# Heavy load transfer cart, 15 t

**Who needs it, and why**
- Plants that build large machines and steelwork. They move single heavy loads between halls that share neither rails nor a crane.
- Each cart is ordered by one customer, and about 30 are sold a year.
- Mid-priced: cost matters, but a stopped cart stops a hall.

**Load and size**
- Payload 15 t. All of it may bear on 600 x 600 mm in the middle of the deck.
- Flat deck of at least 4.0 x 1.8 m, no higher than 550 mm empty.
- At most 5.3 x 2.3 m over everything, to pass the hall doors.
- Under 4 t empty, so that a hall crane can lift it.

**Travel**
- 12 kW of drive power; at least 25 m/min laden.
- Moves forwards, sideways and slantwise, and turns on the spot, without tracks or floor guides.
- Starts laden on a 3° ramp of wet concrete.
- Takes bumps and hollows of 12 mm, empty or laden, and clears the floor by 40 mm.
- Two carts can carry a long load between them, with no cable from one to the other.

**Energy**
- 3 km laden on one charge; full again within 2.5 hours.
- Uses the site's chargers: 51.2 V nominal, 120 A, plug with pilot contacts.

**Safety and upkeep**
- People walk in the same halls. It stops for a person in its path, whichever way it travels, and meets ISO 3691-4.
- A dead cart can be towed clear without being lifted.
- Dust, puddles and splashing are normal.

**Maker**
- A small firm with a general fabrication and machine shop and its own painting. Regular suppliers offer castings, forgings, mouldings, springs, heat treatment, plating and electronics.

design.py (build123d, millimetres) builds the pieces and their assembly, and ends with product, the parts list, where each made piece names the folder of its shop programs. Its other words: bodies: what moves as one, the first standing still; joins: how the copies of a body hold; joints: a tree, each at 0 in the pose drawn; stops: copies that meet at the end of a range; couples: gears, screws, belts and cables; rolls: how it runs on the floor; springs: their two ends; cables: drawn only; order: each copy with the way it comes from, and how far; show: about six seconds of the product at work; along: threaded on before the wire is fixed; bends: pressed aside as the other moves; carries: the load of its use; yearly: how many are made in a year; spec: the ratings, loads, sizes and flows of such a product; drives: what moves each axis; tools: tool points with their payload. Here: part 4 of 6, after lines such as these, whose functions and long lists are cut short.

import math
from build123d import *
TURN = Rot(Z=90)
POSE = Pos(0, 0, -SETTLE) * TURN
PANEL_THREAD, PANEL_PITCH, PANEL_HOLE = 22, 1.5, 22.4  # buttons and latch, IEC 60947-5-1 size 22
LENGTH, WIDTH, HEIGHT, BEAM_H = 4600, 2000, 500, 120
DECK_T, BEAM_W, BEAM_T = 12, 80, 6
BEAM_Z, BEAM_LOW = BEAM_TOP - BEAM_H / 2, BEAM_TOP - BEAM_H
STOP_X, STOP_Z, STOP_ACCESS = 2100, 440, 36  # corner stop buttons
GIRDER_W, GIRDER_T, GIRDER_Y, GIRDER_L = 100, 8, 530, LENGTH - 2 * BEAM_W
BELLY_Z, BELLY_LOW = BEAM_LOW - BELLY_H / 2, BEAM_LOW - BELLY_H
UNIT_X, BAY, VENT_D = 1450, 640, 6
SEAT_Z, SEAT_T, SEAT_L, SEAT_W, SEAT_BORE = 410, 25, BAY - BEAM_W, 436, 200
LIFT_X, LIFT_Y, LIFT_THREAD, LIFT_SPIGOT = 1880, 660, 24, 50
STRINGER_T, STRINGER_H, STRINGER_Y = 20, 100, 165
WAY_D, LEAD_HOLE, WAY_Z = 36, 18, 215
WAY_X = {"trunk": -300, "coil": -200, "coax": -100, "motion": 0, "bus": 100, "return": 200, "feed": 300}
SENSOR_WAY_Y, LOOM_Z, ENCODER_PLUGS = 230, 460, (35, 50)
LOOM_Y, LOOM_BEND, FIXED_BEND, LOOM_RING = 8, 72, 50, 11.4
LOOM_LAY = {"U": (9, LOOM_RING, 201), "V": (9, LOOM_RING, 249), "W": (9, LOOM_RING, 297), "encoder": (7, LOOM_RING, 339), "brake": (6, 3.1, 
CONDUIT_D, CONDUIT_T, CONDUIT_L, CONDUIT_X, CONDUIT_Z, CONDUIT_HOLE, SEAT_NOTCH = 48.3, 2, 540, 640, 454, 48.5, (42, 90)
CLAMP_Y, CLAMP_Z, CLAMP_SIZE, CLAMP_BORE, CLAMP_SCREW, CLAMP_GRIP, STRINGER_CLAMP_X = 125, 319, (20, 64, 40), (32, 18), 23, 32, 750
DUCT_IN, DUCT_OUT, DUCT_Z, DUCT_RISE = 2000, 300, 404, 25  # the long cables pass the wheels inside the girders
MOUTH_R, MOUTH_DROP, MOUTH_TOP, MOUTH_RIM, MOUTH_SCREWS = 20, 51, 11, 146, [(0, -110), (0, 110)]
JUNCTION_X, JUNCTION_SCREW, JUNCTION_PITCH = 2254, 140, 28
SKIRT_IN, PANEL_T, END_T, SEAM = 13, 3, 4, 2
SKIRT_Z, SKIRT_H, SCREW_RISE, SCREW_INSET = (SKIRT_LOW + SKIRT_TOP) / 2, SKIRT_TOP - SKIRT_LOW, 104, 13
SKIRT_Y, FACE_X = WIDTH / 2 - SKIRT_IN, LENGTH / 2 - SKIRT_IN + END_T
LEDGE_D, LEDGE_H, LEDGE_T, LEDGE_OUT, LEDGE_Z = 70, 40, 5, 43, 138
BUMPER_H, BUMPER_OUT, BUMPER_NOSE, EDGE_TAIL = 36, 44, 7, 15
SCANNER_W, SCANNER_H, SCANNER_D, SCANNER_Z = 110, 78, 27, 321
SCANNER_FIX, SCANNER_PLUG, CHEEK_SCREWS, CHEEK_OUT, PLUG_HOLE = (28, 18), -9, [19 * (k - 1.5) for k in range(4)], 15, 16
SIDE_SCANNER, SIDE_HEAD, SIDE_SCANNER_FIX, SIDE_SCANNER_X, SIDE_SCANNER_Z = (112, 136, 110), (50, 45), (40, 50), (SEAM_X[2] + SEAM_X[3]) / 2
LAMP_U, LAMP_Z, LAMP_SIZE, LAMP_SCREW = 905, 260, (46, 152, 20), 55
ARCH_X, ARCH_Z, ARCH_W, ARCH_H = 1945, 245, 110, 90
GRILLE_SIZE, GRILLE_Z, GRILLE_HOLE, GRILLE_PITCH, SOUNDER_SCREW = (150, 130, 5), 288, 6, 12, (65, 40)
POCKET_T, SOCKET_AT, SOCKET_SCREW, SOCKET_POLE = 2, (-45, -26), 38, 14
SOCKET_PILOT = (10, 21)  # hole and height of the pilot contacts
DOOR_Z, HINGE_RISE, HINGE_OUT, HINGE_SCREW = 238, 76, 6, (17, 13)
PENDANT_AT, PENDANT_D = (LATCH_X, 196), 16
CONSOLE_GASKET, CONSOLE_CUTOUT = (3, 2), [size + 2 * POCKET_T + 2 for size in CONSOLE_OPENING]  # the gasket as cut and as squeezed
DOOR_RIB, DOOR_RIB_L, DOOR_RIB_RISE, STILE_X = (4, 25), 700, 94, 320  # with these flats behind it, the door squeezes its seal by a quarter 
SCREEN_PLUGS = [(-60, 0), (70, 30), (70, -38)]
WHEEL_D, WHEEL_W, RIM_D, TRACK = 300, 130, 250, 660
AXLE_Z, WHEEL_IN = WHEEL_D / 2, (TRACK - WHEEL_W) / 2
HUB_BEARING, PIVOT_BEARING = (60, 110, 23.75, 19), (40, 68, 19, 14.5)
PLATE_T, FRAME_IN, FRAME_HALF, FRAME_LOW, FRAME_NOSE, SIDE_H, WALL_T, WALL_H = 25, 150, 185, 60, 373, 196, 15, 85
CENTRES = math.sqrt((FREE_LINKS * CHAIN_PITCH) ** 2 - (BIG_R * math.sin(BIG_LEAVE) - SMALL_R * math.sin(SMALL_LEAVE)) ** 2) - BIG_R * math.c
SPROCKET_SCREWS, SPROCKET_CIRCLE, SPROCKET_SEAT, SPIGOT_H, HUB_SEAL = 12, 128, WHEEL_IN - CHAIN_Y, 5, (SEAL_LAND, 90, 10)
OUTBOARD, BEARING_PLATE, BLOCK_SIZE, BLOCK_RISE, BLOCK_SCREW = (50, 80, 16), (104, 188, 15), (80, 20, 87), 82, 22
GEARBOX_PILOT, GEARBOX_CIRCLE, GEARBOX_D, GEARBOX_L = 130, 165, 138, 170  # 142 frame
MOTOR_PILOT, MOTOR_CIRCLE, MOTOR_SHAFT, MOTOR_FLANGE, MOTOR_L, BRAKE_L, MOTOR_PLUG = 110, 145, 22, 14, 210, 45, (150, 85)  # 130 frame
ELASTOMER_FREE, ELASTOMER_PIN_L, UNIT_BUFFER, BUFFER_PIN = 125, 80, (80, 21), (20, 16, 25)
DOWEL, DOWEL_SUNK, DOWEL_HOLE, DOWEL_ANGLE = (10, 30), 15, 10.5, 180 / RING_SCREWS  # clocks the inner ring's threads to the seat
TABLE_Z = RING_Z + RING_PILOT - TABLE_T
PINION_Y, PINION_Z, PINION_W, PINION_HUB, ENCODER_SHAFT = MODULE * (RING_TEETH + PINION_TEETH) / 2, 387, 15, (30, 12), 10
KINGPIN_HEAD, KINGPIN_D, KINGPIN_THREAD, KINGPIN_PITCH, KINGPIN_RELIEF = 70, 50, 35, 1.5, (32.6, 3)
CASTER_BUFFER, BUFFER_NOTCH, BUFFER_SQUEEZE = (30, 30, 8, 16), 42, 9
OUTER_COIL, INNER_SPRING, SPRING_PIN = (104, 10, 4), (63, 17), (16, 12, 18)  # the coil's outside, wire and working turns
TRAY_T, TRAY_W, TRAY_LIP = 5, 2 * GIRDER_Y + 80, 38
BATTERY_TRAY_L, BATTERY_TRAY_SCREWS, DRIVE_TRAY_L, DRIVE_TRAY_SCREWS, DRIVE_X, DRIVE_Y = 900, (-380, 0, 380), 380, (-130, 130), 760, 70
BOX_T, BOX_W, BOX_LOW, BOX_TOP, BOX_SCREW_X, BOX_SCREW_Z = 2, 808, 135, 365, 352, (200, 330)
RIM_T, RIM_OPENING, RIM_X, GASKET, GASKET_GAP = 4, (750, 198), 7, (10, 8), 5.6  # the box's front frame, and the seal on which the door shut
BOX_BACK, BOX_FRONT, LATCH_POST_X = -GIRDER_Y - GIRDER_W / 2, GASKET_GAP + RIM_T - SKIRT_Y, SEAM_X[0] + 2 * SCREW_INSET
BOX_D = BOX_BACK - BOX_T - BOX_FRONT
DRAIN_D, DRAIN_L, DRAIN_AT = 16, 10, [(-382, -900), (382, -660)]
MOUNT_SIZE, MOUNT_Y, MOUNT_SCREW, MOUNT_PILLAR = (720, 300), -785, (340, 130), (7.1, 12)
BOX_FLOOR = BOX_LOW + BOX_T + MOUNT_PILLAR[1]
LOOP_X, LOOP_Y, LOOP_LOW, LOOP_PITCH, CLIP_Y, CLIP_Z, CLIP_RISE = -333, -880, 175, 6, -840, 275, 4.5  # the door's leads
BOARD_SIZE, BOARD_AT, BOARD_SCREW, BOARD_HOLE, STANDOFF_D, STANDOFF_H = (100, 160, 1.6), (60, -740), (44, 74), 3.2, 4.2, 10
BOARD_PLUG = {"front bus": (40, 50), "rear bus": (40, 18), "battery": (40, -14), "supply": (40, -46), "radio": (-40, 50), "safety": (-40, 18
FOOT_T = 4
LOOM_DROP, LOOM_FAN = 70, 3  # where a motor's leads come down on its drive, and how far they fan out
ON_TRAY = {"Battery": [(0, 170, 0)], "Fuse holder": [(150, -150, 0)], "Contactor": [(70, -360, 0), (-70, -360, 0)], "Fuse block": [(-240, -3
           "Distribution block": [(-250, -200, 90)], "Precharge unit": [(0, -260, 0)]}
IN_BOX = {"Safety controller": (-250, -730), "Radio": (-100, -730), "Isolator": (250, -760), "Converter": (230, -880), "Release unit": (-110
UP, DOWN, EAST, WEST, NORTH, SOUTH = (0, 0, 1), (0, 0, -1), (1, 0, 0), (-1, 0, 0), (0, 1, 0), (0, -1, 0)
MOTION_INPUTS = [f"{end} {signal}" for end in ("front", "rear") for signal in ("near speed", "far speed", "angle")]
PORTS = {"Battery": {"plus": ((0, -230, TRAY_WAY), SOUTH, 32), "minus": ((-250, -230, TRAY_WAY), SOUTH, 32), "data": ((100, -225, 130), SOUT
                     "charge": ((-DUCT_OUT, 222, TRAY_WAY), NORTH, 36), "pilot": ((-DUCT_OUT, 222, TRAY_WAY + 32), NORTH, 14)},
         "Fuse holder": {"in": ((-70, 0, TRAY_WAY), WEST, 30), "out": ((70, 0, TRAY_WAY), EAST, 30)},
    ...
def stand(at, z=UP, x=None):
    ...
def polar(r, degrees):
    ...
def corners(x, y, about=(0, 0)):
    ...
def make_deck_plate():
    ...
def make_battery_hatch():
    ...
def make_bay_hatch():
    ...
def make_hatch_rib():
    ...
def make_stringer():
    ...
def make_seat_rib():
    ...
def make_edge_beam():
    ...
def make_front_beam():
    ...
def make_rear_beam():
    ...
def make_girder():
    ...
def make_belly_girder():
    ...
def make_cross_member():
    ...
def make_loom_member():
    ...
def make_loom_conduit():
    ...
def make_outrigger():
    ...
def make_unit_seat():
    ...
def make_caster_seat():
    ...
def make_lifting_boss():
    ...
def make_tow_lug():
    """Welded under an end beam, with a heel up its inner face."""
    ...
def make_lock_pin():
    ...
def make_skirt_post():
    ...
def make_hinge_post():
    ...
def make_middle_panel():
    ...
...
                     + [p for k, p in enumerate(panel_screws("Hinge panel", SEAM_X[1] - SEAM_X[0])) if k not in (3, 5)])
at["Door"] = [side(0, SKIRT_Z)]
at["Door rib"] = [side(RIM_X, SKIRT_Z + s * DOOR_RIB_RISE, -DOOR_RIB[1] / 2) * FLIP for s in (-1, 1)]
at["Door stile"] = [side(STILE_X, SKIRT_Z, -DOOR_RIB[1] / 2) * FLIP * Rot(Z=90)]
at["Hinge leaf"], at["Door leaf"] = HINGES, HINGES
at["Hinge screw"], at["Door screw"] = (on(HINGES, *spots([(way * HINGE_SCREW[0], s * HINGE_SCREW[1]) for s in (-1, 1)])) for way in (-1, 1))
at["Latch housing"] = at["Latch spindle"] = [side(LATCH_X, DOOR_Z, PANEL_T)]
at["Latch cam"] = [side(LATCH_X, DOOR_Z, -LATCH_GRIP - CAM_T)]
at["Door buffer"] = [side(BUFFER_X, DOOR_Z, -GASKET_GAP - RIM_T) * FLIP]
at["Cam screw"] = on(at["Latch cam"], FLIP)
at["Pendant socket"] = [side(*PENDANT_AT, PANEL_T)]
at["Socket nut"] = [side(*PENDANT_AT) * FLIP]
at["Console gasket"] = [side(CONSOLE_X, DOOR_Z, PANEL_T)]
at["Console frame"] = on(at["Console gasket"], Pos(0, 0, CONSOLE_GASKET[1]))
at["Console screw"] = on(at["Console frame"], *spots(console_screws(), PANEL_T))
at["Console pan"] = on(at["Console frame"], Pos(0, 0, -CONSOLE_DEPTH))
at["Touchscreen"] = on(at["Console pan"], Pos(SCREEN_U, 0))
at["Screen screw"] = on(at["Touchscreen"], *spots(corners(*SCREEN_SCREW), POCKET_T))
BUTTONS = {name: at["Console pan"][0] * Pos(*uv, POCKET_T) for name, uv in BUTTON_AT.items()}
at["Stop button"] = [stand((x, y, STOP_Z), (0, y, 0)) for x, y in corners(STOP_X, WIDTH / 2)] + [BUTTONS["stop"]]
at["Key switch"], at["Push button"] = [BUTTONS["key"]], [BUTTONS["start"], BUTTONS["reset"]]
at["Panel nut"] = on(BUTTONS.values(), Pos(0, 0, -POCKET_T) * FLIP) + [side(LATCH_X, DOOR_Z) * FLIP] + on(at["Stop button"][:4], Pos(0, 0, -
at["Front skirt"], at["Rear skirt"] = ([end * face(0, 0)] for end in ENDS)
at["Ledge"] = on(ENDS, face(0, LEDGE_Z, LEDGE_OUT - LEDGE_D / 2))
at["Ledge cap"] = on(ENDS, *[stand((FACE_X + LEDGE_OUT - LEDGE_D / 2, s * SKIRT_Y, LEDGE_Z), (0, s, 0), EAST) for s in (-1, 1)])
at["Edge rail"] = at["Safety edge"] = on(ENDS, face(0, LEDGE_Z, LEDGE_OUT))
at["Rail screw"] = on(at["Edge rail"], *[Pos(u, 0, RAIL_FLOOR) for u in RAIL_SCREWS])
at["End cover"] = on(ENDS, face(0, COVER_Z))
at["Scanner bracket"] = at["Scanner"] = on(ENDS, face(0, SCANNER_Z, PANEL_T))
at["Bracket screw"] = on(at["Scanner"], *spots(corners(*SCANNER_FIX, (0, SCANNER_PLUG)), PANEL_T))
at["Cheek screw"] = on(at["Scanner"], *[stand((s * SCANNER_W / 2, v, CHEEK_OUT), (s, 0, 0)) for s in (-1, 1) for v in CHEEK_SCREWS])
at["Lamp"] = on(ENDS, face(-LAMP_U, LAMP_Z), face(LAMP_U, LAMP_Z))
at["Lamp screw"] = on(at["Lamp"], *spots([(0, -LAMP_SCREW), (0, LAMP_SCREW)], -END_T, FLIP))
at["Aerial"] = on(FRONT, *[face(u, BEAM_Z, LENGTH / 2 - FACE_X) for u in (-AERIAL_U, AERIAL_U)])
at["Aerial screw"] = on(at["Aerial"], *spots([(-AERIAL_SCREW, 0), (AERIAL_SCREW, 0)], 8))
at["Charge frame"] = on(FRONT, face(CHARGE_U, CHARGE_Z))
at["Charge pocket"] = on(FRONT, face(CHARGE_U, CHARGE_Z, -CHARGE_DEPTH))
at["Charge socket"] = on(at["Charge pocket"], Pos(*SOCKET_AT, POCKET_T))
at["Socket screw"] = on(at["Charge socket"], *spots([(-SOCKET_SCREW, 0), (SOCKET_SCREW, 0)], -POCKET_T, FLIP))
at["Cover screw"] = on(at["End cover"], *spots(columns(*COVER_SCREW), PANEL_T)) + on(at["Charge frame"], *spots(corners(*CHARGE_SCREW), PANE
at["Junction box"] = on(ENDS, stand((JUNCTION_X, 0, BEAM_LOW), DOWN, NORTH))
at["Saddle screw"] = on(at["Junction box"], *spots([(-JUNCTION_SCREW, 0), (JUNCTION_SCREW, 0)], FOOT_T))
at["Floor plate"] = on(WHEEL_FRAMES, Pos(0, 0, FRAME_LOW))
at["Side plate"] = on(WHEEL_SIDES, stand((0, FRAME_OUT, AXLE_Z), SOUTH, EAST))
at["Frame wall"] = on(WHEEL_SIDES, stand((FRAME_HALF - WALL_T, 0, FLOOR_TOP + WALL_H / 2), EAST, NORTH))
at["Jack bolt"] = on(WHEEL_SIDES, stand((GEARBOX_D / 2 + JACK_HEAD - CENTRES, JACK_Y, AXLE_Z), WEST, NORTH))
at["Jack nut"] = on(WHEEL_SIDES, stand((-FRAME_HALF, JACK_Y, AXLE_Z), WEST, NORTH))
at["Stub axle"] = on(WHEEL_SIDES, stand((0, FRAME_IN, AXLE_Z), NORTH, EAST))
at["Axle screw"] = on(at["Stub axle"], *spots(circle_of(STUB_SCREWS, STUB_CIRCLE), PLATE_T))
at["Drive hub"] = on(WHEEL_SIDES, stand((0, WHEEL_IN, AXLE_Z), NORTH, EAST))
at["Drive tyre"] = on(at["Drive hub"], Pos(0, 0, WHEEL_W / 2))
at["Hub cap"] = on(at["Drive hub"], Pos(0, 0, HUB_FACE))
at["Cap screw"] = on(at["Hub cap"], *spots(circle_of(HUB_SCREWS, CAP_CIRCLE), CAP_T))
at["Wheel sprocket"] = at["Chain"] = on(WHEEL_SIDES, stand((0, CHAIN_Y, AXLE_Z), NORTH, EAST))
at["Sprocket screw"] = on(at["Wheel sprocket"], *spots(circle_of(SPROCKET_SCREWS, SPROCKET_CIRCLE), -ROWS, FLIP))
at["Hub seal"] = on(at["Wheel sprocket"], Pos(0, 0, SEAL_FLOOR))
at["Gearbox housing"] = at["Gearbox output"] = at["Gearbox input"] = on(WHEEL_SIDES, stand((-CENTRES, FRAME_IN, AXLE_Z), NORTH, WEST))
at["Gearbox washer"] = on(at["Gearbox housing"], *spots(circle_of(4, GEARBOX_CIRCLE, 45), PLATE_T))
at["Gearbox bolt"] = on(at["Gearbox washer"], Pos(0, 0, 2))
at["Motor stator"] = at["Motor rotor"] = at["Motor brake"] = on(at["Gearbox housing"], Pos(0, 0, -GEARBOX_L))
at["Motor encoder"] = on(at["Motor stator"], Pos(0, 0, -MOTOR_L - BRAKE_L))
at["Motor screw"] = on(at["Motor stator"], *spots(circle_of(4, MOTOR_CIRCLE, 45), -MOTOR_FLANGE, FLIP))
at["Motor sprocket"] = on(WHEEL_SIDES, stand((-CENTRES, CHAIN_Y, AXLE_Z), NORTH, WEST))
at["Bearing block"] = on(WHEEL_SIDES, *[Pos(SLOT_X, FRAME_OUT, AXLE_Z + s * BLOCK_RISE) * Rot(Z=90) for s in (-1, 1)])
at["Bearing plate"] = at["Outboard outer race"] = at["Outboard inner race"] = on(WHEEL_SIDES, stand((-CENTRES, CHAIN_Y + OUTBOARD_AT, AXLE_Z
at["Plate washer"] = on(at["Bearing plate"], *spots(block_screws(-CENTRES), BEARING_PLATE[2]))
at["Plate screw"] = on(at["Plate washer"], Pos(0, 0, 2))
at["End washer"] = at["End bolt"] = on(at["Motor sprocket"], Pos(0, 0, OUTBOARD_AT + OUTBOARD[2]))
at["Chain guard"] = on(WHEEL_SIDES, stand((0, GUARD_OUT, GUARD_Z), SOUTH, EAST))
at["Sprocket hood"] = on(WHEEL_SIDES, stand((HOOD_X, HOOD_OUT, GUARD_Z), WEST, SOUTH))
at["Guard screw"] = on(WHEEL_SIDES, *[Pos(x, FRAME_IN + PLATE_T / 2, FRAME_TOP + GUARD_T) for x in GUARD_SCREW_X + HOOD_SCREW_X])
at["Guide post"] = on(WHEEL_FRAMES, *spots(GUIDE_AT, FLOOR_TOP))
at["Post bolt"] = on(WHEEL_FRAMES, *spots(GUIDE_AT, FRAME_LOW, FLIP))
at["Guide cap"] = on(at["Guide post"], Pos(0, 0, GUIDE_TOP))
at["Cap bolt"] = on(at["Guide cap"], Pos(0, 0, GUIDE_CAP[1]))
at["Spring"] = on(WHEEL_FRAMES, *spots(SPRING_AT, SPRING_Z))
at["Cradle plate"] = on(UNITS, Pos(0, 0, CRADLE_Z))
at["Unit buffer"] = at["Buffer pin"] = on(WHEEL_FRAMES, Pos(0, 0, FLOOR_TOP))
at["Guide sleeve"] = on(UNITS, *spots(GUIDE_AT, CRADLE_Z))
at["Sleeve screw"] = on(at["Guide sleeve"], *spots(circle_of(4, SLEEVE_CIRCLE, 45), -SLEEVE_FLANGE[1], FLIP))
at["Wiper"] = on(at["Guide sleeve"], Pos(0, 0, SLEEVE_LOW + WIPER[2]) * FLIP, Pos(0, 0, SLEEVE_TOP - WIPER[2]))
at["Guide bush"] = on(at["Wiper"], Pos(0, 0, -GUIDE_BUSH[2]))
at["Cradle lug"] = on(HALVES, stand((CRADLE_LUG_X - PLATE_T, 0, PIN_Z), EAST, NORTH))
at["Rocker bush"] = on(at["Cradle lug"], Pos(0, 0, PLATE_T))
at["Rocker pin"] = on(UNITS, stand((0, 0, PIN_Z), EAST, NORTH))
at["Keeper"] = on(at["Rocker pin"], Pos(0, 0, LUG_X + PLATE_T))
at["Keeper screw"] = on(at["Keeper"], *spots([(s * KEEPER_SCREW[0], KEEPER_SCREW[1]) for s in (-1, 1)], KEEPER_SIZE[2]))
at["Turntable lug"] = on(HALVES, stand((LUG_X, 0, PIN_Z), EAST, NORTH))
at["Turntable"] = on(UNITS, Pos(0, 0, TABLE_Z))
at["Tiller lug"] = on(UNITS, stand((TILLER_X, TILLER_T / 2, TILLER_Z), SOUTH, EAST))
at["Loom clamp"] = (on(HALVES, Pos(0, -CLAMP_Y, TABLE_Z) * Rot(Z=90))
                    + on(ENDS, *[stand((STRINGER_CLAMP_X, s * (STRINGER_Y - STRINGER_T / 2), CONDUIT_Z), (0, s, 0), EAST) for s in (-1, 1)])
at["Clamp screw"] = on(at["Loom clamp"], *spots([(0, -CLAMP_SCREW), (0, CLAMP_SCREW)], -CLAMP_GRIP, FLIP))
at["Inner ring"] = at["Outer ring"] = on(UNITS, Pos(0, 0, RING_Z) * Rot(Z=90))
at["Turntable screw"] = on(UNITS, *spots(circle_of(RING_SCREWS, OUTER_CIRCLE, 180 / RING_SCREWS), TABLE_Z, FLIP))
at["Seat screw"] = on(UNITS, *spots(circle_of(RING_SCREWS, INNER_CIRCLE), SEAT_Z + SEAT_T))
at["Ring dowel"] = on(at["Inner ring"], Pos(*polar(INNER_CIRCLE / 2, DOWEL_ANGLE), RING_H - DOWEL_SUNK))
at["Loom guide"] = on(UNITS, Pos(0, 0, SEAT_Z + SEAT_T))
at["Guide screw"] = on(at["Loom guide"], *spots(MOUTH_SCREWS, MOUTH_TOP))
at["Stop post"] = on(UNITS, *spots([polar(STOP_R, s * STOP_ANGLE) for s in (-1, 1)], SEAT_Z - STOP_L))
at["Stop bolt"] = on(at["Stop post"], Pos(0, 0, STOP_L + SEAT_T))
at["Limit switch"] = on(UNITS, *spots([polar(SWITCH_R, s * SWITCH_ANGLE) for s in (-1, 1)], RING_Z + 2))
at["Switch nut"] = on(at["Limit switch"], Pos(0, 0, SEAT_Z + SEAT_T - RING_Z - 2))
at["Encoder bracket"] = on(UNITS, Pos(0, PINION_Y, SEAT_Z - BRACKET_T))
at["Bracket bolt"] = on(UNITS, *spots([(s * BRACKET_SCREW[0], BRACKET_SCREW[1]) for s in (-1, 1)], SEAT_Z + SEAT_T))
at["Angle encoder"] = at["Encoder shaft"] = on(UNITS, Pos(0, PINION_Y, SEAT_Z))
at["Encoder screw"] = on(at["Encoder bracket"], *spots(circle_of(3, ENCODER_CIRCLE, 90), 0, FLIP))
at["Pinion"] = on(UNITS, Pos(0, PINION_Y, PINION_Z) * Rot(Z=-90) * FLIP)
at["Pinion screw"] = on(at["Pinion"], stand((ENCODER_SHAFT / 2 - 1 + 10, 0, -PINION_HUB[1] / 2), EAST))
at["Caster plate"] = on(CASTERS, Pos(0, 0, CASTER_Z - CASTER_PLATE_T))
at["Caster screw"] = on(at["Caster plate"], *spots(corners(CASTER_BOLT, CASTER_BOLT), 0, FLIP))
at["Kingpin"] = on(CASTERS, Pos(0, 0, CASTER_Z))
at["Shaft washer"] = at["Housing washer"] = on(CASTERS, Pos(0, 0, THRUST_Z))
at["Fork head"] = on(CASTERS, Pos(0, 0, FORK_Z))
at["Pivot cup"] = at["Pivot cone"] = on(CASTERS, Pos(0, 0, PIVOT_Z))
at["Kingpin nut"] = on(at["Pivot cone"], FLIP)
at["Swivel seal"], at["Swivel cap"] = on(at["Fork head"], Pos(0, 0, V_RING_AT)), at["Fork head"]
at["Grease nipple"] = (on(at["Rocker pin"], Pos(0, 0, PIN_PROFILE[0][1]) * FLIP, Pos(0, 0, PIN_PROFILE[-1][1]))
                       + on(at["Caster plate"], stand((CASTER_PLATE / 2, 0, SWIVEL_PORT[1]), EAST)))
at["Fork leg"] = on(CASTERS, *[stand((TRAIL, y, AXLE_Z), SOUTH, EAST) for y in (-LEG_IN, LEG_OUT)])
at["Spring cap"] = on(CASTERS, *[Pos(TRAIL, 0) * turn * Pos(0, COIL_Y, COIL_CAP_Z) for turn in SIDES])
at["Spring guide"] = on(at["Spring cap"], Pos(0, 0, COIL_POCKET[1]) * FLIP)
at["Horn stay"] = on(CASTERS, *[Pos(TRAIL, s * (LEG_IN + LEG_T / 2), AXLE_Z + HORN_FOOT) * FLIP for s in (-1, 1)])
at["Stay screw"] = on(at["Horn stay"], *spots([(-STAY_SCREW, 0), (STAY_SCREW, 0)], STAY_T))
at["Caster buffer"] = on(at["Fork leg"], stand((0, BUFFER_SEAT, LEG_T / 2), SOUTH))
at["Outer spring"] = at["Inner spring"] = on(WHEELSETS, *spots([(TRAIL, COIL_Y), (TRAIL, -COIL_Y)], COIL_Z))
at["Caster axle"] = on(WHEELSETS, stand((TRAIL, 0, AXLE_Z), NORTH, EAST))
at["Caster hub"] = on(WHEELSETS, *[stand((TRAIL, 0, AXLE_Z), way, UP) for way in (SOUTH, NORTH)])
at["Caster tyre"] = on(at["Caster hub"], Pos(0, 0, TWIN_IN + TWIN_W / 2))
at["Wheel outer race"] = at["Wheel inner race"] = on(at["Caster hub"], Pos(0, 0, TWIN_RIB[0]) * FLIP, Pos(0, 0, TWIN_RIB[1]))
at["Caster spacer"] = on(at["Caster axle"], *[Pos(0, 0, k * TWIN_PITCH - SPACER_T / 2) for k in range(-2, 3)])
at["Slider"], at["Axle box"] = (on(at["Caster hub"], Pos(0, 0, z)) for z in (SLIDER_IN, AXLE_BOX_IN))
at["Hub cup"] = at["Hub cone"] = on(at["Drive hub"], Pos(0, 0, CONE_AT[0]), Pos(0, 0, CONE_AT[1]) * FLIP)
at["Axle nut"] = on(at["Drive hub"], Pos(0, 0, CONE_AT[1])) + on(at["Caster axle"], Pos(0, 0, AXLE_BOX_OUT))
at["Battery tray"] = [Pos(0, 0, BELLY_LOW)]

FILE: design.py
at["Drive tray"] = on(ENDS, Pos(DRIVE_X, 0, BELLY_LOW))
at["Tray screw"] = [place for name, xs in (("Battery tray", BATTERY_TRAY_SCREWS), ("Drive tray", DRIVE_TRAY_SCREWS))
                    for place in on(at[name], *spots([(x, s * GIRDER_Y) for x in xs for s in (-1, 1)], -TRAY_T, FLIP))]
at |= {name: [Pos(x, y, BELLY_LOW) * Rot(Z=turn) for x, y, turn in places] for name, places in ON_TRAY.items()}
at["Servo drive"] = on(at["Drive tray"], Pos(0, -DRIVE_Y), Pos(0, DRIVE_Y))
at["Battery bolt"] = foot_screws("Battery")
at["Switchgear screw"] = foot_screws(*list(ON_TRAY)[1:])
at["Drive screw"] = foot_screws("Servo drive")
at["Control box"] = [Pos(0, BOX_BACK - BOX_T, BOX_LOW)]
at["Box back"] = [stand((0, BOX_BACK, (BOX_LOW + BOX_TOP) / 2), SOUTH, EAST)]
at["Box roof"] = [Pos(0, BOX_FRONT + BOX_D / 2, BOX_TOP - BOX_T)]
at["Box frame"] = [side(0, SKIRT_Z, -GASKET_GAP - RIM_T)]
at["Box drain"], at["Drain nut"] = spots(DRAIN_AT, BOX_LOW, FLIP), spots(DRAIN_AT, BOX_LOW + BOX_T)
at["Door gasket"] = [side(RIM_X, SKIRT_Z, -GASKET_GAP)]
at["Lead clip"] = [Pos(LOOP_X, CLIP_Y, BOX_TOP - BOX_T) * FLIP, side(LOOP_X, CLIP_Z) * FLIP]
at["Mounting plate"] = [Pos(0, MOUNT_Y, BOX_FLOOR - BOX_T)]
at["Plate pillar"] = on(at["Mounting plate"], *spots(corners(*MOUNT_SCREW), BOX_T, FLIP))
at["Pillar screw"] = on(at["Plate pillar"], Pos(0, 0, MOUNT_PILLAR[1] + BOX_T))
at["Box screw"] = [stand((s * BOX_SCREW_X, BOX_BACK - BOX_T, z), SOUTH) for s in (-1, 1) for z in BOX_SCREW_Z]
at |= {name: [Pos(*xy, BOX_FLOOR)] for name, xy in IN_BOX.items()}
at["Module screw"] = foot_screws(*IN_BOX)
at["Standoff"] = spots(corners(*BOARD_SCREW, BOARD_AT), BOX_FLOOR - BOX_T)
at["Controller board"] = [Pos(*BOARD_AT, BOX_FLOOR - BOX_T + STANDOFF_H)]
at["Board screw"] = on(at["Standoff"], Pos(0, 0, STANDOFF_H + BOARD_SIZE[2]))
at["Board plug"] = on(at["Controller board"], *spots(BOARD_PLUG.values(), BOARD_SIZE[2]))

# Threads in thin sheet
behind = lambda screw, depth: on(at[screw], Pos(0, 0, -depth) * FLIP)
at["Clinch nut M4"] = behind("Console screw", 2 * PANEL_T + CONSOLE_GASKET[1]) + behind("Module screw", FOOT_T + BOX_T)
at["Clinch nut M5"] = behind("Door screw", HINGE_OUT + PANEL_T) + behind("Bracket screw", 2 * PANEL_T)
at["Clinch nut M6"] = behind("Cover screw", PANEL_T + END_T)
at["Clinch nut M10"] = behind("Battery bolt", FOOT_T + TRAY_T)

# Cable bushes
BELLY_IN = GIRDER_Y - GIRDER_W / 2
BUSH_WALLS = {"Belly girder-1": [stand((x, -BELLY_IN, WAY_Z), NORTH) for x in WAY_X.values()],
              **{f"Girder-{k + 1}": on([place], *[mouth for s in (-1, 1) for mouth in (stand((s * DUCT_IN, 0, -BEAM_H / 2), DOWN), stand((s * DUCT_OUT, GIRDER_W / 2, DUCT_Z - BEAM_Z), NORTH))])
                 for k, place in enumerate(at["Girder"])},
              **{f"Loom member-{k + 1}": on([place], *[stand((x, y, LOOM_Z - BEAM_Z), (0, y, 0)) for x, y in corners(SENSOR_WAY_Y, BEAM_W / 2)]) for k, place in enumerate(at["Loom member"])},
              **{f"Edge beam-{k + 1}": on([place], *[stand((x, -BEAM_W / 2, STOP_Z - BEAM_Z), SOUTH) for x in (-STOP_X, STOP_X)]) for k, place in enumerate(at["Edge beam"])}}
at["Cable bush"] = [place for places in BUSH_WALLS.values() for place in places]
at["Entry seal"] = [stand((x, BOX_BACK - BOX_T, WAY_Z), SOUTH) for x in WAY_X.values()]
at["Lead bush"] = on(at["Aerial"], Pos(0, 0, -BEAM_W) * FLIP) + on(at["Ledge"], Pos(JUNCTION_PITCH, 0, -LEDGE_D / 2) * FLIP)


# ---------------------------------------------------------------- Cables


def spot(frame, *xyz):
    return (frame * Pos(*xyz)).position


def turned(frame, way):
    return tuple(round(v, 4) + 0.0 for v in spot(frame, *way) - frame.position)


def xyz(point):
    """A point of the vehicle, as it stands."""
    return [round(v, 3) + 0.0 for v in spot(POSE, *point)]


def ijk(direction):
    return [round(v, 3) + 0.0 for v in spot(TURN, *direction)]


def tip(name, port, k=0):
    return spot(at[name][k], *PORTS[name][port][0])


def plug(port):
    return spot(at["Board plug"][list(BOARD_PLUG).index(port)], 0, 0, 21)


def lead(d, finish, *route, bend=None, beside=(0, 0, 0), source=None):
    """A cable along corners that are rounded to its bend radius. A word names the body that holds the corners after it, and a number gives them another radius.
    beside is its place in a bundle, which it joins from its source."""
    body, radius, held = "frame", bend or 4.2 * d, []
    for item in route:
        if isinstance(item, str):
            body = item
        elif isinstance(item, (int, float)):
            radius = item
        else:
            held.append((body, Vector(item), radius))
    ways, shift = [(b[1] - a[1]).normalized() for a, b in zip(held, held[1:])], Vector(beside)
    through = [[held[0][0], xyz(held[0][1] + shift if source is None else source), ijk(ways[0])]]
    for (body, corner, radius), a, b in zip(held[1:-1], ways, ways[1:]):
        angle = a.get_angle(b)
        if angle < 0.01:
            through.append([body, xyz(corner + shift), ijk(a)])
            continue
        about = Axis((0, 0, 0), a.cross(b))
        inward = a.rotate(about, 90) * radius
        centre = corner - a * radius * math.tan(math.radians(angle / 2)) + inward
        for part in ((0, 0.5, 1) if angle > 60 else (0, 1)):
            point = xyz(centre + (shift - inward).rotate(about, part * angle))
            if body != "free" and math.dist(point, through[-1][1]) > 0.1:
                through.append([body, point, ijk(a.rotate(about, part * angle))])
        shift = shift.rotate(about, angle)
    return {"d": d, "finish": finish, "through": through + [[held[-1][0], xyz(held[-1][1] + shift), ijk(ways[-1])]]}


def hop(d, finish, a, z, b, *plan):
    """Up from one plug, along at a height, and down into another."""
    return lead(d, finish, a, (a.X, a.Y, z), *[(x, y, z) for x, y in plan], (b.X, b.Y, z), b)


RED, BLACK, GREY, VIOLET, YELLOW = "#c8281e rubber", "black rubber", "grey rubber", "#6a3d9a rubber", "#e6c619 rubber"


def power_cables():
    def elbow(a, b, first):
        return a, ((a.X, b.Y, WAY_Z) if first == "y" else (b.X, a.Y, WAY_Z)), b

    main = [(RED, *elbow(tip("Battery", "plus"), tip("Fuse holder", "in"), "y")),
            (RED, *elbow(tip("Fuse holder", "out"), tip("Isolator", "in"), "x")),
            (RED, *elbow(tip("Isolator", "out"), tip("Contactor", "in"), "y")),
            (RED, tip("Contactor", "out"), tip("Contactor", "in", 1)),
            (RED, tip("Contactor", "out", 1), tip("Fuse block", "in")),
            (BLACK, tip("Battery", "minus"), tip("Distribution block", "in"))]
    out = [lead(21, *route, bend=75) for route in main]
    for block, pole, finish, z in (("Fuse block", "plus", RED, 320), ("Distribution block", "minus", BLACK, 344)):
        for k in range(4):
            end = tip("Servo drive", pole, k)
            start = tip(block, "tap") + Vector(math.copysign(16, end.X), math.copysign(16, end.Y))
            out.append(hop(9, finish, start, z + 12 * (end.Y > 0), end, (end.X, start.Y)))
    for k, port in enumerate(("in", "out")):
        out.append(hop(4, RED, tip("Precharge unit", port), 275, tip("Contactor", "tap", k)))
    for d, finish, pin, (u, v, w), y, end in ((12, RED, (SOCKET_POLE, 0), (-6.5, -6.5, 0), 435, tip("Battery", "charge") - Vector(6.5, 0)),
                                              (12, BLACK, (-SOCKET_POLE, 0), (6.5, 6.5, 0), 435, tip("Battery", "charge") + Vector(6.5, 0)),
                                              (5, GREY, (-SOCKET_POLE, SOCKET_PILOT[1]), (-7, 7, 10), 420, tip("Battery", "pilot"))):
        start, x, lane, z = spot(at["Charge socket"][0], *pin, -14), u - DUCT_IN, GIRDER_Y + v, DUCT_Z + w
        out.append(lead(d, finish, start, (x, start.Y, start.Z), (x, lane, start.Z), (x, lane, z + DUCT_RISE), (end.X, lane, z), (end.X, y, z), (end.X, y, end.Z), end, bend=3.5 * d))
    start, end, x = tip("Distribution block", "tap"), tip("Converter", "minus"), WAY_X["bus"] + 9
    return out + [hop(4, RED, tip("Isolator", "tap"), 297, tip("Converter", "plus")),
                  lead(4, BLACK, start, (start.X, start.Y, 275), (x, start.Y, 275), (x, -415, 275), *[(*xy, WAY_Z + 6) for xy in ((x, -415), (x, -620), (end.X, -680), (end.X, end.Y))], end)]


def motor_cables():
    out, sheaths = [], ("#1e9e50 rubber", YELLOW, "#1f5fd0 rubber", BLACK, GREY)
    wide, gland = STRINGER_Y - STRINGER_T / 2 - TABLE_Z + CLAMP_Z, FRAME_IN - GEARBOX_L - MOTOR_PLUG[0]
    loop, drop, past = (wide - LOOM_Y) / 2, DRIVE_X + LOOM_DROP, CLAMP_Y + CLAMP_SIZE[0] / 2 + FIXED_BEND
    for k, half in enumerate(HALVES):
        name, s = END_NAMES[k // 2], (-1, 1)[k % 2]
        bay = lambda x, y, z: spot(ENDS[k // 2], x, s * y, z)
        route = [FIXED_BEND, bay(drop, DRIVE_Y, BELLY_LOW), bay(drop, DRIVE_Y, 320), bay(drop, wide, 380), bay(drop, wide, CONDUIT_Z),
                 loop, *[bay(CONDUIT_X - 10 - loop, y, CONDUIT_Z) for y in (wide, LOOM_Y)],
                 LOOM_BEND, bay(CONDUIT_X + CONDUIT_L, LOOM_Y, CONDUIT_Z), *[bay(UNIT_X - x, LOOM_Y, CLAMP_Z + 2 * LOOM_BEND) for x in (MOUTH_RIM + 10, 0)],
                 "free", spot(half, 0, -LOOM_Y, CLAMP_Z),
                 f"{name} turntable", FIXED_BEND, spot(half, 0, CLAMP_SIZE[0] - CLAMP_Y, CLAMP_Z), spot(half, 0, -past, CLAMP_Z),
                 f"{name} wheel frame", spot(half, -CENTRES, gland, CLAMP_Z), spot(WHEEL_SIDES[k], -CENTRES, gland, AXLE_Z + MOTOR_PLUG[1])]
        for (core, (d, r, angle)), finish in zip(LOOM_LAY.items(), sheaths):
            u, v = polar(r, angle)
            out.append(lead(d, finish, *route, beside=turned(half, (u, -v - LOOM_Y, 0)), source=tip("Servo drive", core, k)))
    return out

def motion_cables():
    """To the safety controller: each motor's speed and brake switch from its drive, and each swivel's angle from its encoder."""
    out = []
    for n, port in enumerate(MOTION_INPUTS):
        k, j = divmod(n, 3)
        start, s, layer, z = tip("Safety controller", port), (-1, 1)[k], 8 * k, 266 + 6 * j
        x, lane, high, low = WAY_X["motion"] + 7 * s * (1 - j), -415 - layer, 338 + layer, WAY_Z - 4 + layer
        if j < 2:
            end = tip("Servo drive", "speed", (k + 1, 3 * k)[j])
            rest = [(end.X, lane, z), (end.X, end.Y, z), end]
        else:
            way, plug_z = SENSOR_WAY_Y - 2, SEAT_Z + ENCODER_PLUGS[0]
            rest = [(s * CONDUIT_X, lane, z), *[spot(UNITS[k], *p) for p in ((CONDUIT_X - UNIT_X, way, z), (-470, way, z), (-470, way, LOOM_Z - 6), (-250, way, LOOM_Z - 6),
                                                                         (-140, PINION_Y, plug_z), (-44, PINION_Y, plug_z))]]
        out.append(lead(5, YELLOW, start, (start.X, start.Y, high), (x, start.Y, high), (x, layer - 640, high), (x, layer - 640, low), (x, lane, low), (x, lane, z), *rest))
    return out


def unit_cables():
    out = []
    for k in range(len(HALVES)):
        unit, s = UNITS[k // 2], (-1, 1)[k % 2]
        start, end, way, z = spot(at["Limit switch"][k], 0, 0, 84), tip("Servo drive", "limit", k), s * (SENSOR_WAY_Y - 8), LOOM_Z + 7
        out.append(lead(4, BLACK, start, (start.X, start.Y, z), spot(unit, -250, way, z), spot(unit, -400, way, z), spot(unit, -400, way, 376), (end.X, end.Y, 376), end))
    for k, unit in enumerate(UNITS):
        end, way = tip("Servo drive", "angle", 2 * k + 1), SENSOR_WAY_Y + 6
        out.append(lead(6, VIOLET, *[spot(unit, x, y, LOOM_Z) for x, y in ((-44, PINION_Y), (-140, PINION_Y), (-240, way), (-440, way))], spot(unit, -440, way, 366),
                        (end.X, math.copysign(way, end.Y), 366), (end.X, end.Y, 366), end))
        out.append(hop(6, VIOLET, tip("Servo drive", "bus out", 2 * k), 275, tip("Servo drive", "bus in", 2 * k + 1)))
        start, end, z = plug(f"{END_NAMES[k]} bus"), tip("Servo drive", ("bus out", "bus in")[k], k + 1), WAY_Z - 8 + 8 * k
        out.append(lead(6, VIOLET, start, (start.X, start.Y, z), (start.X, -440, z), (start.X + math.copysign(70, end.X), -440, 185), (end.X, -440, 185), (end.X, -440, 285), (end.X, end.Y, 285), end))
        start, end = tip("Safety controller", "coils") + Vector(8 * k - 4, 0, 7), tip("Servo drive", "stop in", k + 1)
        out.append(lead(5, YELLOW, start, (start.X, -458, start.Z), (start.X, -458, 305), (end.X, -458, 305), (end.X, end.Y, 305), end))
        out.append(hop(5, YELLOW, tip("Servo drive", "stop out", k + 1), 275, tip("Servo drive", "stop in", 3 * k)))
        near, far = ("release out", "release in")[::1 - 2 * k]
        start, end, x = tip("Release unit", END_NAMES[k]), tip("Servo drive", near, k + 1), WAY_X["coax"] + 10 * k - 5
        out.append(lead(5, RED, start, (start.X, -650, start.Z), (x, -605, start.Z), (x, -406, start.Z), (x, -406, 260), (end.X, -406, 260), (end.X, end.Y, 260), end))
        out.append(hop(5, RED, tip("Servo drive", far, k + 1), 260, tip("Servo drive", near, 3 * k)))
    return out


def end_cables():
    out, x, z = [], JUNCTION_X - 40, BEAM_LOW - 15
    for k, end in enumerate(ENDS):
        run = lambda d, finish, port, *more: lead(d, finish, *[spot(end, *p) for p in ((x, port * JUNCTION_PITCH, z), (more[0][0], port * JUNCTION_PITCH, z), *more)])
        for s in (-1, 1):
            out.append(run(5, BLACK, 4 * s, (2185, s * LAMP_U, z), (2185, s * LAMP_U, LAMP_Z), (FACE_X - 18, s * LAMP_U, LAMP_Z)))
            out.append(run(5, YELLOW, 3 * s, (2165, s * 840, z), (STOP_X, s * 840, z), (STOP_X, s * 840, STOP_Z), (STOP_X, s * (WIDTH / 2 - 52), STOP_Z)))
        out.append(run(4, YELLOW, 1, (2150, JUNCTION_PITCH, LEDGE_Z), (FACE_X + LEDGE_OUT - EDGE_TAIL, JUNCTION_PITCH, LEDGE_Z)))
        out.append(run(4.5, BLACK, 0, (2186, 0, SCANNER_Z + SCANNER_PLUG), (FACE_X + PANEL_T - 14, 0, SCANNER_Z + SCANNER_PLUG)))
        spare = (-1, 2)[k]  # the port that is left for the side scanner
        out.append(run(4.5, BLACK, spare, (2105, spare * JUNCTION_PITCH, SIDE_SCANNER_Z), (SIDE_SCANNER_X, spare * JUNCTION_PITCH, SIDE_SCANNER_Z),
                       (SIDE_SCANNER_X, SKIRT_Y + PANEL_T - 18, SIDE_SCANNER_Z)))
        s, y, box = (-1, 1)[k], -2 * JUNCTION_PITCH, tip("Safety controller", END_NAMES[k])
        out.append(lead(10, GREY, (s * x, y, z), (s * 2140, y, z), (s * 2140, -GIRDER_Y, 312), *[(s * (DUCT_IN - 4), -GIRDER_Y, h) for h in (312, DUCT_Z - 4 + DUCT_RISE)],
                        (box.X, -GIRDER_Y, DUCT_Z - 4), (box.X, -434, DUCT_Z - 4), (box.X, -434, WAY_Z), box))
    out.append(lead(5, BLACK, (x, -JUNCTION_PITCH, z), (2105, -JUNCTION_PITCH, z), (2105, -JUNCTION_PITCH, GRILLE_Z), (ARCH_X, -JUNCTION_PITCH, GRILLE_Z), spot(at["Sounder"][0], 0, 0, 54)))
    start, y = spot(at["Charge socket"][0], SOCKET_POLE, SOCKET_PILOT[1], -14), 2 * JUNCTION_PITCH
    out.append(lead(5, YELLOW, start, (-2152, start.Y, start.Z), (-2152, start.Y, z), (-2152, y, z), (-x, y, z)))
    for aerial, port, s in zip(at["Aerial"], ("right", "left"), (1, -1)):
        start, end, lane, y, high = spot(aerial, 0, 0, -20), tip("Radio", port), 6 * s - GIRDER_Y, 3 * s - 449, DUCT_Z + 7
        out.append(lead(5, BLACK, start, (-2122, start.Y, start.Z), (-2122, start.Y, 335), (-2122, lane, 335), (-DUCT_IN - 8, lane, 335), (-DUCT_IN - 8, lane, high + DUCT_RISE),
                        (-DUCT_OUT - 4 * s, lane, high), (-DUCT_OUT - 4 * s, y, high), (end.X, y, high), (end.X, y, WAY_Z), end))
    return out


def control_cables():
    start, end = plug("battery"), tip("Battery", "data")
    out = [lead(6, VIOLET, start, (start.X, start.Y, WAY_Z + 8), (start.X, -430, WAY_Z + 8), (start.X, -430, end.Z), end)]
    for k, end in enumerate((tip("Contactor", "coil"), tip("Precharge unit", "coil"), tip("Contactor", "coil", 1))):
        start, y = tip("Safety controller", "coils") + Vector(7 * (k - 1), 0), -440 + 8 * k
        out.append(lead(5, GREY, start, (start.X, y, WAY_Z), (start.X, y, 290), (end.X, y, 290), (end.X, end.Y, 290), end))
    out += [hop(5, RED, tip("Converter", "board"), 257, plug("supply"), (plug("supply").X, tip("Converter", "board").Y)),
            hop(5, RED, tip("Converter", "safety"), 325, tip("Safety controller", "supply"), (200, -820), (-190, -820)),
            hop(5, GREY, plug("radio"), 292, tip("Radio", "data")),
            hop(5, YELLOW, tip("Radio", "stop"), 295, tip("Safety controller", "radio")),
            hop(5, RED, tip("Release unit", "supply"), 300, tip("Safety controller", "outside supply")),
            hop(5, YELLOW, tip("Release unit", "relays"), 300, tip("Safety controller", "release")),
            hop(5, GREY, plug("safety"), 302, tip("Safety controller", "board")),
            hop(5, GREY, plug("lamps"), 302, tip("Safety controller", "lamps"))]
    return out


def door_cables():
    screen = [spot(at["Touchscreen"][0], *uv, -36) for uv in SCREEN_PLUGS]
    button = lambda name: spot(BUTTONS[name], 0, 0, -52)
    remote = lambda rise: spot(at["Pendant socket"][0], 0, rise, -26)
    start, end = button("start"), screen[1]
    out = [lead(4, GREY, "door", start, (start.X, -868, start.Z), (end.X, -868, end.Z), end)]
    start, end = remote(-3), screen[2]
    out.append(lead(4, GREY, "door", start, (start.X, -942, start.Z), (70, -942, start.Z), (70, -882, start.Z), (end.X, -882, end.Z), end))
    # Between the clips on roof and door the leads hang in a loop of 400 mm; the door, wide open, takes 290 of it.
    runs = [(GREY, plug("console"), screen[0], -885)] + [(YELLOW, tip("Safety controller", port), end, y) for port, end, y in (
        ("stop", button("stop"), -885), ("key", button("key"), -857), ("reset", button("reset"), -857), ("pendant", remote(3), -935))]
    for k, (finish, start, end, y) in enumerate(runs):
        x, roof, wall, z = LOOP_X + (2 - k) * LOOP_PITCH, BOX_TOP - BOX_T - CLIP_RISE, CLIP_RISE - SKIRT_Y, 311 + k * LOOP_PITCH
        leave = min(end.X, STILE_X - 40)
        out.append(lead(5, finish, start, (start.X, start.Y, roof), (x, start.Y, roof), (x, LOOP_Y, roof), (x, LOOP_Y, LOOP_LOW),
                        "door", (x, wall, LOOP_LOW), (x, wall, z), (leave, wall, z), (leave, y, z), (end.X, y, end.Z), end))
    return out


# ---------------------------------------------------------------- Assembly

# Screws in the drive units and casters are class 10.9, torqued and set with threadlocker.
CAP, BUTTON, SUNK, HEX = "ISO4762", "ISO7380", "ISO10642", "ISO4017"
SCREWS = {"Hatch screw": (SUNK, 8, 20), "Panel screw": (BUTTON, 6, 10), "Cover screw": (BUTTON, 6, 12), "Sounder screw": (CAP, 4, 8), "Hinge screw": (SUNK, 5, 16), "Door screw": (SUNK, 5, 12),
          "Cam screw": (BUTTON, 5, 10), "Console screw": (BUTTON, 4, 12), "Screen screw": (BUTTON, 3, 8), "Rail screw": (BUTTON, 5, 10), "Bracket screw": (BUTTON, 5, 10), "Cheek screw": (BUTTON, 4, 10),
          "Lamp screw": (CAP, 5, 12), "Aerial screw": (BUTTON, 4, 16), "Socket screw": (CAP, 5, 12), "Saddle screw": (CAP, 5, 12), "Axle screw": (CAP, 12, 40), "Cap screw": (CAP, 8, 20),
          "Sprocket screw": (CAP, 8, 80), "Gearbox bolt": (HEX, 10, 45), "Motor screw": (CAP, 8, 30), "End bolt": (CAP, 12, 50), "Guard screw": (BUTTON, 6, 10), "Post bolt": (HEX, 16, 40),
          "Cap bolt": (SUNK, 10, 30), "Keeper screw": (CAP, 8, 20), "Turntable screw": (HEX, 12, 45), "Seat screw": (HEX, 12, 45), "Stop bolt": (HEX, 20, 50), "Bracket bolt": (CAP, 6, 35),
          "Encoder screw": (BUTTON, 4, 12), "Caster screw": (CAP, 20, 45), "Tray screw": (CAP, 8, 16), "Battery bolt": (CAP, 10, 16), "Switchgear screw": (CAP, 5, 10), "Drive screw": (CAP, 5, 10),
          "Box screw": (CAP, 8, 12), "Module screw": (CAP, 4, 10), "Board screw": (CAP, 3, 6), "Jack bolt": (HEX, 12, 45), "Clamp screw": (CAP, 5, 40), "Stay screw": (CAP, 10, 25),
          "Plate screw": (CAP, 10, 120), "Sleeve screw": (CAP, 8, 30), "Guide screw": (SUNK, 5, 20), "Pillar screw": (BUTTON, 5, 10),
          "Side scanner screw": (CAP, 5, 12)}


def make_screw(standard, d, length):
    return {CAP: make_cap_screw, BUTTON: make_button_screw, SUNK: make_countersunk_screw, HEX: make_hex_bolt}[standard](d, length)


def on_each(name, piece):
    return [POSE * place * piece for place in at[name]]


if __name__ == "__main__":
    assembly = Compound(children=[
        *on_each("Deck plate", make_deck_plate()),  # Deck plate
        *on_each("Battery hatch", make_battery_hatch()),  # Battery hatch
        *on_each("Bay hatch", make_bay_hatch()),  # Bay hatch
        *on_each("Hatch rib", make_hatch_rib()),  # Hatch rib
        *on_each("Stringer", make_stringer()),  # Stringer
        *on_each("Seat rib", make_seat_rib()),  # Seat rib
        *on_each("Hatch screw", make_screw(*SCREWS["Hatch screw"])),  # Hatch screw
        *on_each("Hatch plug", make_set_screw(12, DECK_T, 6)),  # Hatch plug
        *on_each("Edge beam", make_edge_beam()),  # Edge beam
        *on_each("Front beam", make_front_beam()),  # Front beam
        *on_each("Rear beam", make_rear_beam()),  # Rear beam
        *on_each("Girder", make_girder()),  # Girder
        *on_each("Belly girder", make_belly_girder()),  # Belly girder
        *on_each("Cross member", make_cross_member()),  # Cross member
        *on_each("Loom member", make_loom_member()),  # Loom member
        *on_each("Loom conduit", make_loom_conduit()),  # Loom conduit
        *on_each("Conduit bush", make_conduit_bush()),  # Conduit bush
        *on_each("Outrigger", make_outrigger()),  # Outrigger
        *on_each("Unit seat", make_unit_seat()),  # Unit seat
        *on_each("Caster seat", make_caster_seat()),  # Caster seat
        *on_each("Lifting boss", make_lifting_boss()),  # Lifting boss
        *on_each("Lifting plug", make_set_screw(LIFT_THREAD, 25, 12)),  # Lifting plug
        *on_each("Tow lug", make_tow_lug()),  # Tow lug
        *on_each("Lock pin", make_lock_pin()),  # Lock pin
        *on_each("Skirt post", make_skirt_post()),  # Skirt post
        *on_each("Hinge post", make_hinge_post()),  # Hinge post
        *on_each("Middle panel", make_middle_panel()),  # Middle panel
        *on_each("Hinge panel", make_hinge_panel()),  # Hinge panel
        *on_each("Long panel", make_long_panel()),  # Long panel
        *on_each("Caster panel", make_caster_panel()),  # Caster panel
        *on_each("Short panel", make_short_panel()),  # Short panel
        *on_each("Sounder panel", make_sounder_panel()),  # Sounder panel
        *on_each("Scanner panel", make_scanner_panel()),  # Scanner panel
        *on_each("Side scanner", make_side_scanner()),  # Side scanner
        *on_each("Side scanner screw", make_screw(*SCREWS["Side scanner screw"])),  # Side scanner screw
        *on_each("Grille", make_grille()),  # Grille
        *on_each("Sounder", make_sounder()),  # Sounder
        *on_each("Sounder screw", make_screw(*SCREWS["Sounder screw"])),  # Sounder screw
        *on_each("Panel screw", make_screw(*SCREWS["Panel screw"])),  # Panel screw
        *on_each("Door", make_door()),  # Door
        *on_each("Door rib", make_door_rib()),  # Door rib
        *on_each("Door stile", make_door_stile()),  # Door stile
        *on_each("Hinge leaf", make_hinge_leaf(True)),  # Hinge leaf
        *on_each("Door leaf", make_hinge_leaf(False)),  # Door leaf
        *on_each("Hinge screw", make_screw(*SCREWS["Hinge screw"])),  # Hinge screw
        *on_each("Door screw", make_screw(*SCREWS["Door screw"])),  # Door screw
        *on_each("Latch housing", make_latch_housing()),  # Latch housing
        *on_each("Latch spindle", make_latch_spindle()),  # Latch spindle
        *on_each("Latch cam", make_latch_cam()),  # Latch cam
        *on_each("Door buffer", make_door_buffer()),  # Door buffer
        *on_each("Cam screw", make_screw(*SCREWS["Cam screw"])),  # Cam screw
        *on_each("Pendant socket", make_pendant_socket()),  # Pendant socket
        *on_each("Socket nut", make_nut(PENDANT_D, 20, 5)),  # Socket nut
        *on_each("Console gasket", make_console_gasket()),  # Console gasket
        *on_each("Console frame", make_console_frame()),  # Console frame
        *on_each("Console screw", make_screw(*SCREWS["Console screw"])),  # Console screw
        *on_each("Console pan", make_console_pan()),  # Console pan
        *on_each("Touchscreen", make_touchscreen()),  # Touchscreen
        *on_each("Screen screw", make_screw(*SCREWS["Screen screw"])),  # Screen screw
        *on_each("Stop button", make_stop_button()),  # Stop button
        *on_each("Key switch", make_key_switch()),  # Key switch
        *on_each("Push button", make_push_button()),  # Push button
        *on_each("Panel nut", make_nut(PANEL_THREAD, 26, 6)),  # Panel nut
        *on_each("Front skirt", make_front_skirt()),  # Front skirt
        *on_each("Rear skirt", make_rear_skirt()),  # Rear skirt
        *on_each("Ledge", make_ledge()),  # Ledge
        *on_each("Ledge cap", make_ledge_cap()),  # Ledge cap
        *on_each("Edge rail", make_edge_rail()),  # Edge rail
        *on_each("Safety edge", make_safety_edge()),  # Safety edge
        *on_each("Rail screw", make_screw(*SCREWS["Rail screw"])),  # Rail screw
        *on_each("End cover", make_end_cover()),  # End cover
        *on_each("Scanner bracket", make_scanner_bracket()),  # Scanner bracket
        *on_each("Scanner", make_scanner()),  # Scanner
        *on_each("Bracket screw", make_screw(*SCREWS["Bracket screw"])),  # Bracket screw
        *on_each("Cheek screw", make_screw(*SCREWS["Cheek screw"])),  # Cheek screw
        *on_each("Lamp", make_lamp()),  # Lamp
        *on_each("Lamp screw", make_screw(*SCREWS["Lamp screw"])),  # Lamp screw
        *on_each("Aerial", make_aerial()),  # Aerial
        *on_each("Aerial screw", make_screw(*SCREWS["Aerial screw"])),  # Aerial screw
        *on_each("Charge frame", make_charge_frame()),  # Charge frame
        *on_each("Charge pocket", make_charge_pocket()),  # Charge pocket
        *on_each("Charge socket", make_charge_socket()),  # Charge socket

        *on_each("Socket screw", make_screw(*SCREWS["Socket screw"])),  # Socket screw
        *on_each("Cover screw", make_screw(*SCREWS["Cover screw"])),  # Cover screw
        *on_each("Junction box", make_junction_box()),  # Junction box
        *on_each("Saddle screw", make_screw(*SCREWS["Saddle screw"])),  # Saddle screw
        *on_each("Floor plate", make_floor_plate()),  # Floor plate
        *on_each("Side plate", make_side_plate()),  # Side plate
        *on_each("Frame wall", make_frame_wall()),  # Frame wall
        *on_each("Jack bolt", make_screw(*SCREWS["Jack bolt"])),  # Jack bolt
        *on_each("Jack nut", make_nut(12, 18, 6)),  # Jack nut
        *on_each("Stub axle", make_stub_axle()),  # Stub axle
        *on_each("Axle screw", make_screw(*SCREWS["Axle screw"])),  # Axle screw
        *on_each("Drive hub", make_drive_hub()),  # Drive hub
        *on_each("Drive tyre", make_tyre(WHEEL_W)),  # Drive tyre
        *on_each("Hub cap", make_hub_cap()),  # Hub cap
        *on_each("Cap screw", make_screw(*SCREWS["Cap screw"])),  # Cap screw
        *on_each("Wheel sprocket", make_wheel_sprocket()),  # Wheel sprocket
        *on_each("Chain", make_chain()),  # Chain
        *on_each("Sprocket screw", make_screw(*SCREWS["Sprocket screw"])),  # Sprocket screw
        *on_each("Hub seal", make_lip_seal(HUB_SEAL)),  # Hub seal
        *on_each("Gearbox housing", make_gearbox_housing()),  # Gearbox housing
        *on_each("Gearbox output", make_gearbox_output()),  # Gearbox output
        *on_each("Gearbox input", make_gearbox_input()),  # Gearbox input
        *on_each("Gearbox washer", make_ring(10.5, 20, 2)),  # Gearbox washer
        *on_each("Gearbox bolt", make_screw(*SCREWS["Gearbox bolt"])),  # Gearbox bolt
        *on_each("Motor stator", make_motor_stator()),  # Motor stator
        *on_each("Motor rotor", make_motor_rotor()),  # Motor rotor
        *on_each("Motor brake", make_motor_brake()),  # Motor brake
        *on_each("Motor encoder", make_motor_encoder()),  # Motor encoder
        *on_each("Motor screw", make_screw(*SCREWS["Motor screw"])),  # Motor screw
        *on_each("Motor sprocket", make_motor_sprocket()),  # Motor sprocket
        *on_each("Bearing block", make_bearing_block()),  # Bearing block
        *on_each("Bearing plate", make_bearing_plate()),  # Bearing plate
        *on_each("Outboard outer race", make_ball_race(OUTBOARD, True)),  # Outboard outer race
        *on_each("Outboard inner race", make_ball_race(OUTBOARD, False)),  # Outboard inner race
        *on_each("Plate washer", make_ring(10.5, 20, 2)),  # Plate washer
        *on_each("Plate screw", make_screw(*SCREWS["Plate screw"])),  # Plate screw
        *on_each("End washer", make_end_washer()),  # End washer
        *on_each("End bolt", make_screw(*SCREWS["End bolt"])),  # End bolt
        *on_each("Chain guard", make_chain_guard()),  # Chain guard
        *on_each("Sprocket hood", make_sprocket_hood()),  # Sprocket hood
        *on_each("Guard screw", make_screw(*SCREWS["Guard screw"])),  # Guard screw
        *on_each("Guide post", make_guide_post()),  # Guide post
        *on_each("Post bolt", make_screw(*SCREWS["Post bolt"])),  # Post bolt
        *on_each("Guide cap", make_guide_cap()),  # Guide cap
        *on_each("Cap bolt", make_screw(*SCREWS["Cap bolt"])),  # Cap bolt
        *on_each("Spring", make_spring()),  # Spring
        *on_each("Cradle plate", make_cradle_plate()),  # Cradle plate
        *on_each("Unit buffer", make_elastomer_spring(*UNIT_BUFFER)),  # Unit buffer
        *on_each("Buffer pin", make_elastomer_pin(*BUFFER_PIN)),  # Buffer pin
        *on_each("Guide sleeve", make_guide_sleeve()),  # Guide sleeve
        *on_each("Sleeve screw", make_screw(*SCREWS["Sleeve screw"])),  # Sleeve screw
        *on_each("Wiper", make_wiper()),  # Wiper
        *on_each("Guide bush", make_guide_bush()),  # Guide bush
        *on_each("Cradle lug", make_cradle_lug()),  # Cradle lug
        *on_each("Rocker bush", make_rocker_bush()),  # Rocker bush
        *on_each("Rocker pin", make_rocker_pin()),  # Rocker pin
        *on_each("Keeper", make_keeper()),  # Keeper
        *on_each("Keeper screw", make_screw(*SCREWS["Keeper screw"])),  # Keeper screw
        *on_each("Turntable lug", make_turntable_lug()),  # Turntable lug
        *on_each("Turntable", make_turntable()),  # Turntable
        *on_each("Tiller lug", make_tiller_lug()),  # Tiller lug
        *on_each("Loom clamp", make_loom_clamp()),  # Loom clamp
        *on_each("Clamp screw", make_screw(*SCREWS["Clamp screw"])),  # Clamp screw
        *on_each("Inner ring", make_inner_ring()),  # Inner ring
        *on_each("Outer ring", make_outer_ring()),  # Outer ring
        *on_each("Turntable screw", make_screw(*SCREWS["Turntable screw"])),  # Turntable screw
        *on_each("Seat screw", make_screw(*SCREWS["Seat screw"])),  # Seat screw
        *on_each("Ring dowel", make_dowel(*DOWEL)),  # Ring dowel
        *on_each("Loom guide", make_loom_guide()),  # Loom guide
        *on_each("Guide screw", make_screw(*SCREWS["Guide screw"])),  # Guide screw
        *on_each("Stop post", make_stop_post()),  # Stop post
        *on_each("Stop bolt", make_screw(*SCREWS["Stop bolt"])),  # Stop bolt
        *on_each("Limit switch", make_limit_switch()),  # Limit switch
        *on_each("Switch nut", make_nut(12, 18, 6)),  # Switch nut
        *on_each("Encoder bracket", make_encoder_bracket()),  # Encoder bracket
        *on_each("Bracket bolt", make_screw(*SCREWS["Bracket bolt"])),  # Bracket bolt
        *on_each("Angle encoder", make_angle_encoder()),  # Angle encoder
        *on_each("Encoder shaft", make_encoder_shaft()),  # Encoder shaft
        *on_each("Encoder screw", make_screw(*SCREWS["Encoder screw"])),  # Encoder screw
        *on_each("Pinion", make_pinion()),  # Pinion
        *on_each("Pinion screw", make_set_screw(5, 10, 2.5)),  # Pinion screw
        *on_each("Caster plate", make_caster_plate()),  # Caster plate
        *on_each("Caster screw", make_screw(*SCREWS["Caster screw"])),  # Caster screw
        *on_each("Kingpin", make_kingpin()),  # Kingpin
        *on_each("Shaft washer", make_thrust_washer(True)),  # Shaft washer
        *on_each("Housing washer", make_thrust_washer(False)),  # Housing washer
        *on_each("Fork head", make_fork_head()),  # Fork head
        *on_each("Pivot cup", make_cup(PIVOT_BEARING)),  # Pivot cup
        *on_each("Pivot cone", make_cone(PIVOT_BEARING)),  # Pivot cone
        *on_each("Kingpin nut", make_lock_nut(KINGPIN_THREAD, 52)),  # Kingpin nut
        *on_each("Swivel seal", make_v_ring()),  # Swivel seal
        *on_each("Swivel cap", make_swivel_cap()),  # Swivel cap
        *on_each("Grease nipple", make_grease_nipple()),  # Grease nipple
        *on_each("Fork leg", make_fork_leg()),  # Fork leg
        *on_each("Spring cap", make_spring_cap()),  # Spring cap
        *on_each("Spring guide", make_elastomer_pin(*SPRING_PIN)),  # Spring guide
        *on_each("Horn stay", make_horn_stay()),  # Horn stay
        *on_each("Stay screw", make_screw(*SCREWS["Stay screw"])),  # Stay screw
        *on_each("Caster buffer", make_buffer(*CASTER_BUFFER)),  # Caster buffer
        *on_each("Slider", make_slider()),  # Slider
        *on_each("Axle box", make_axle_box()),  # Axle box
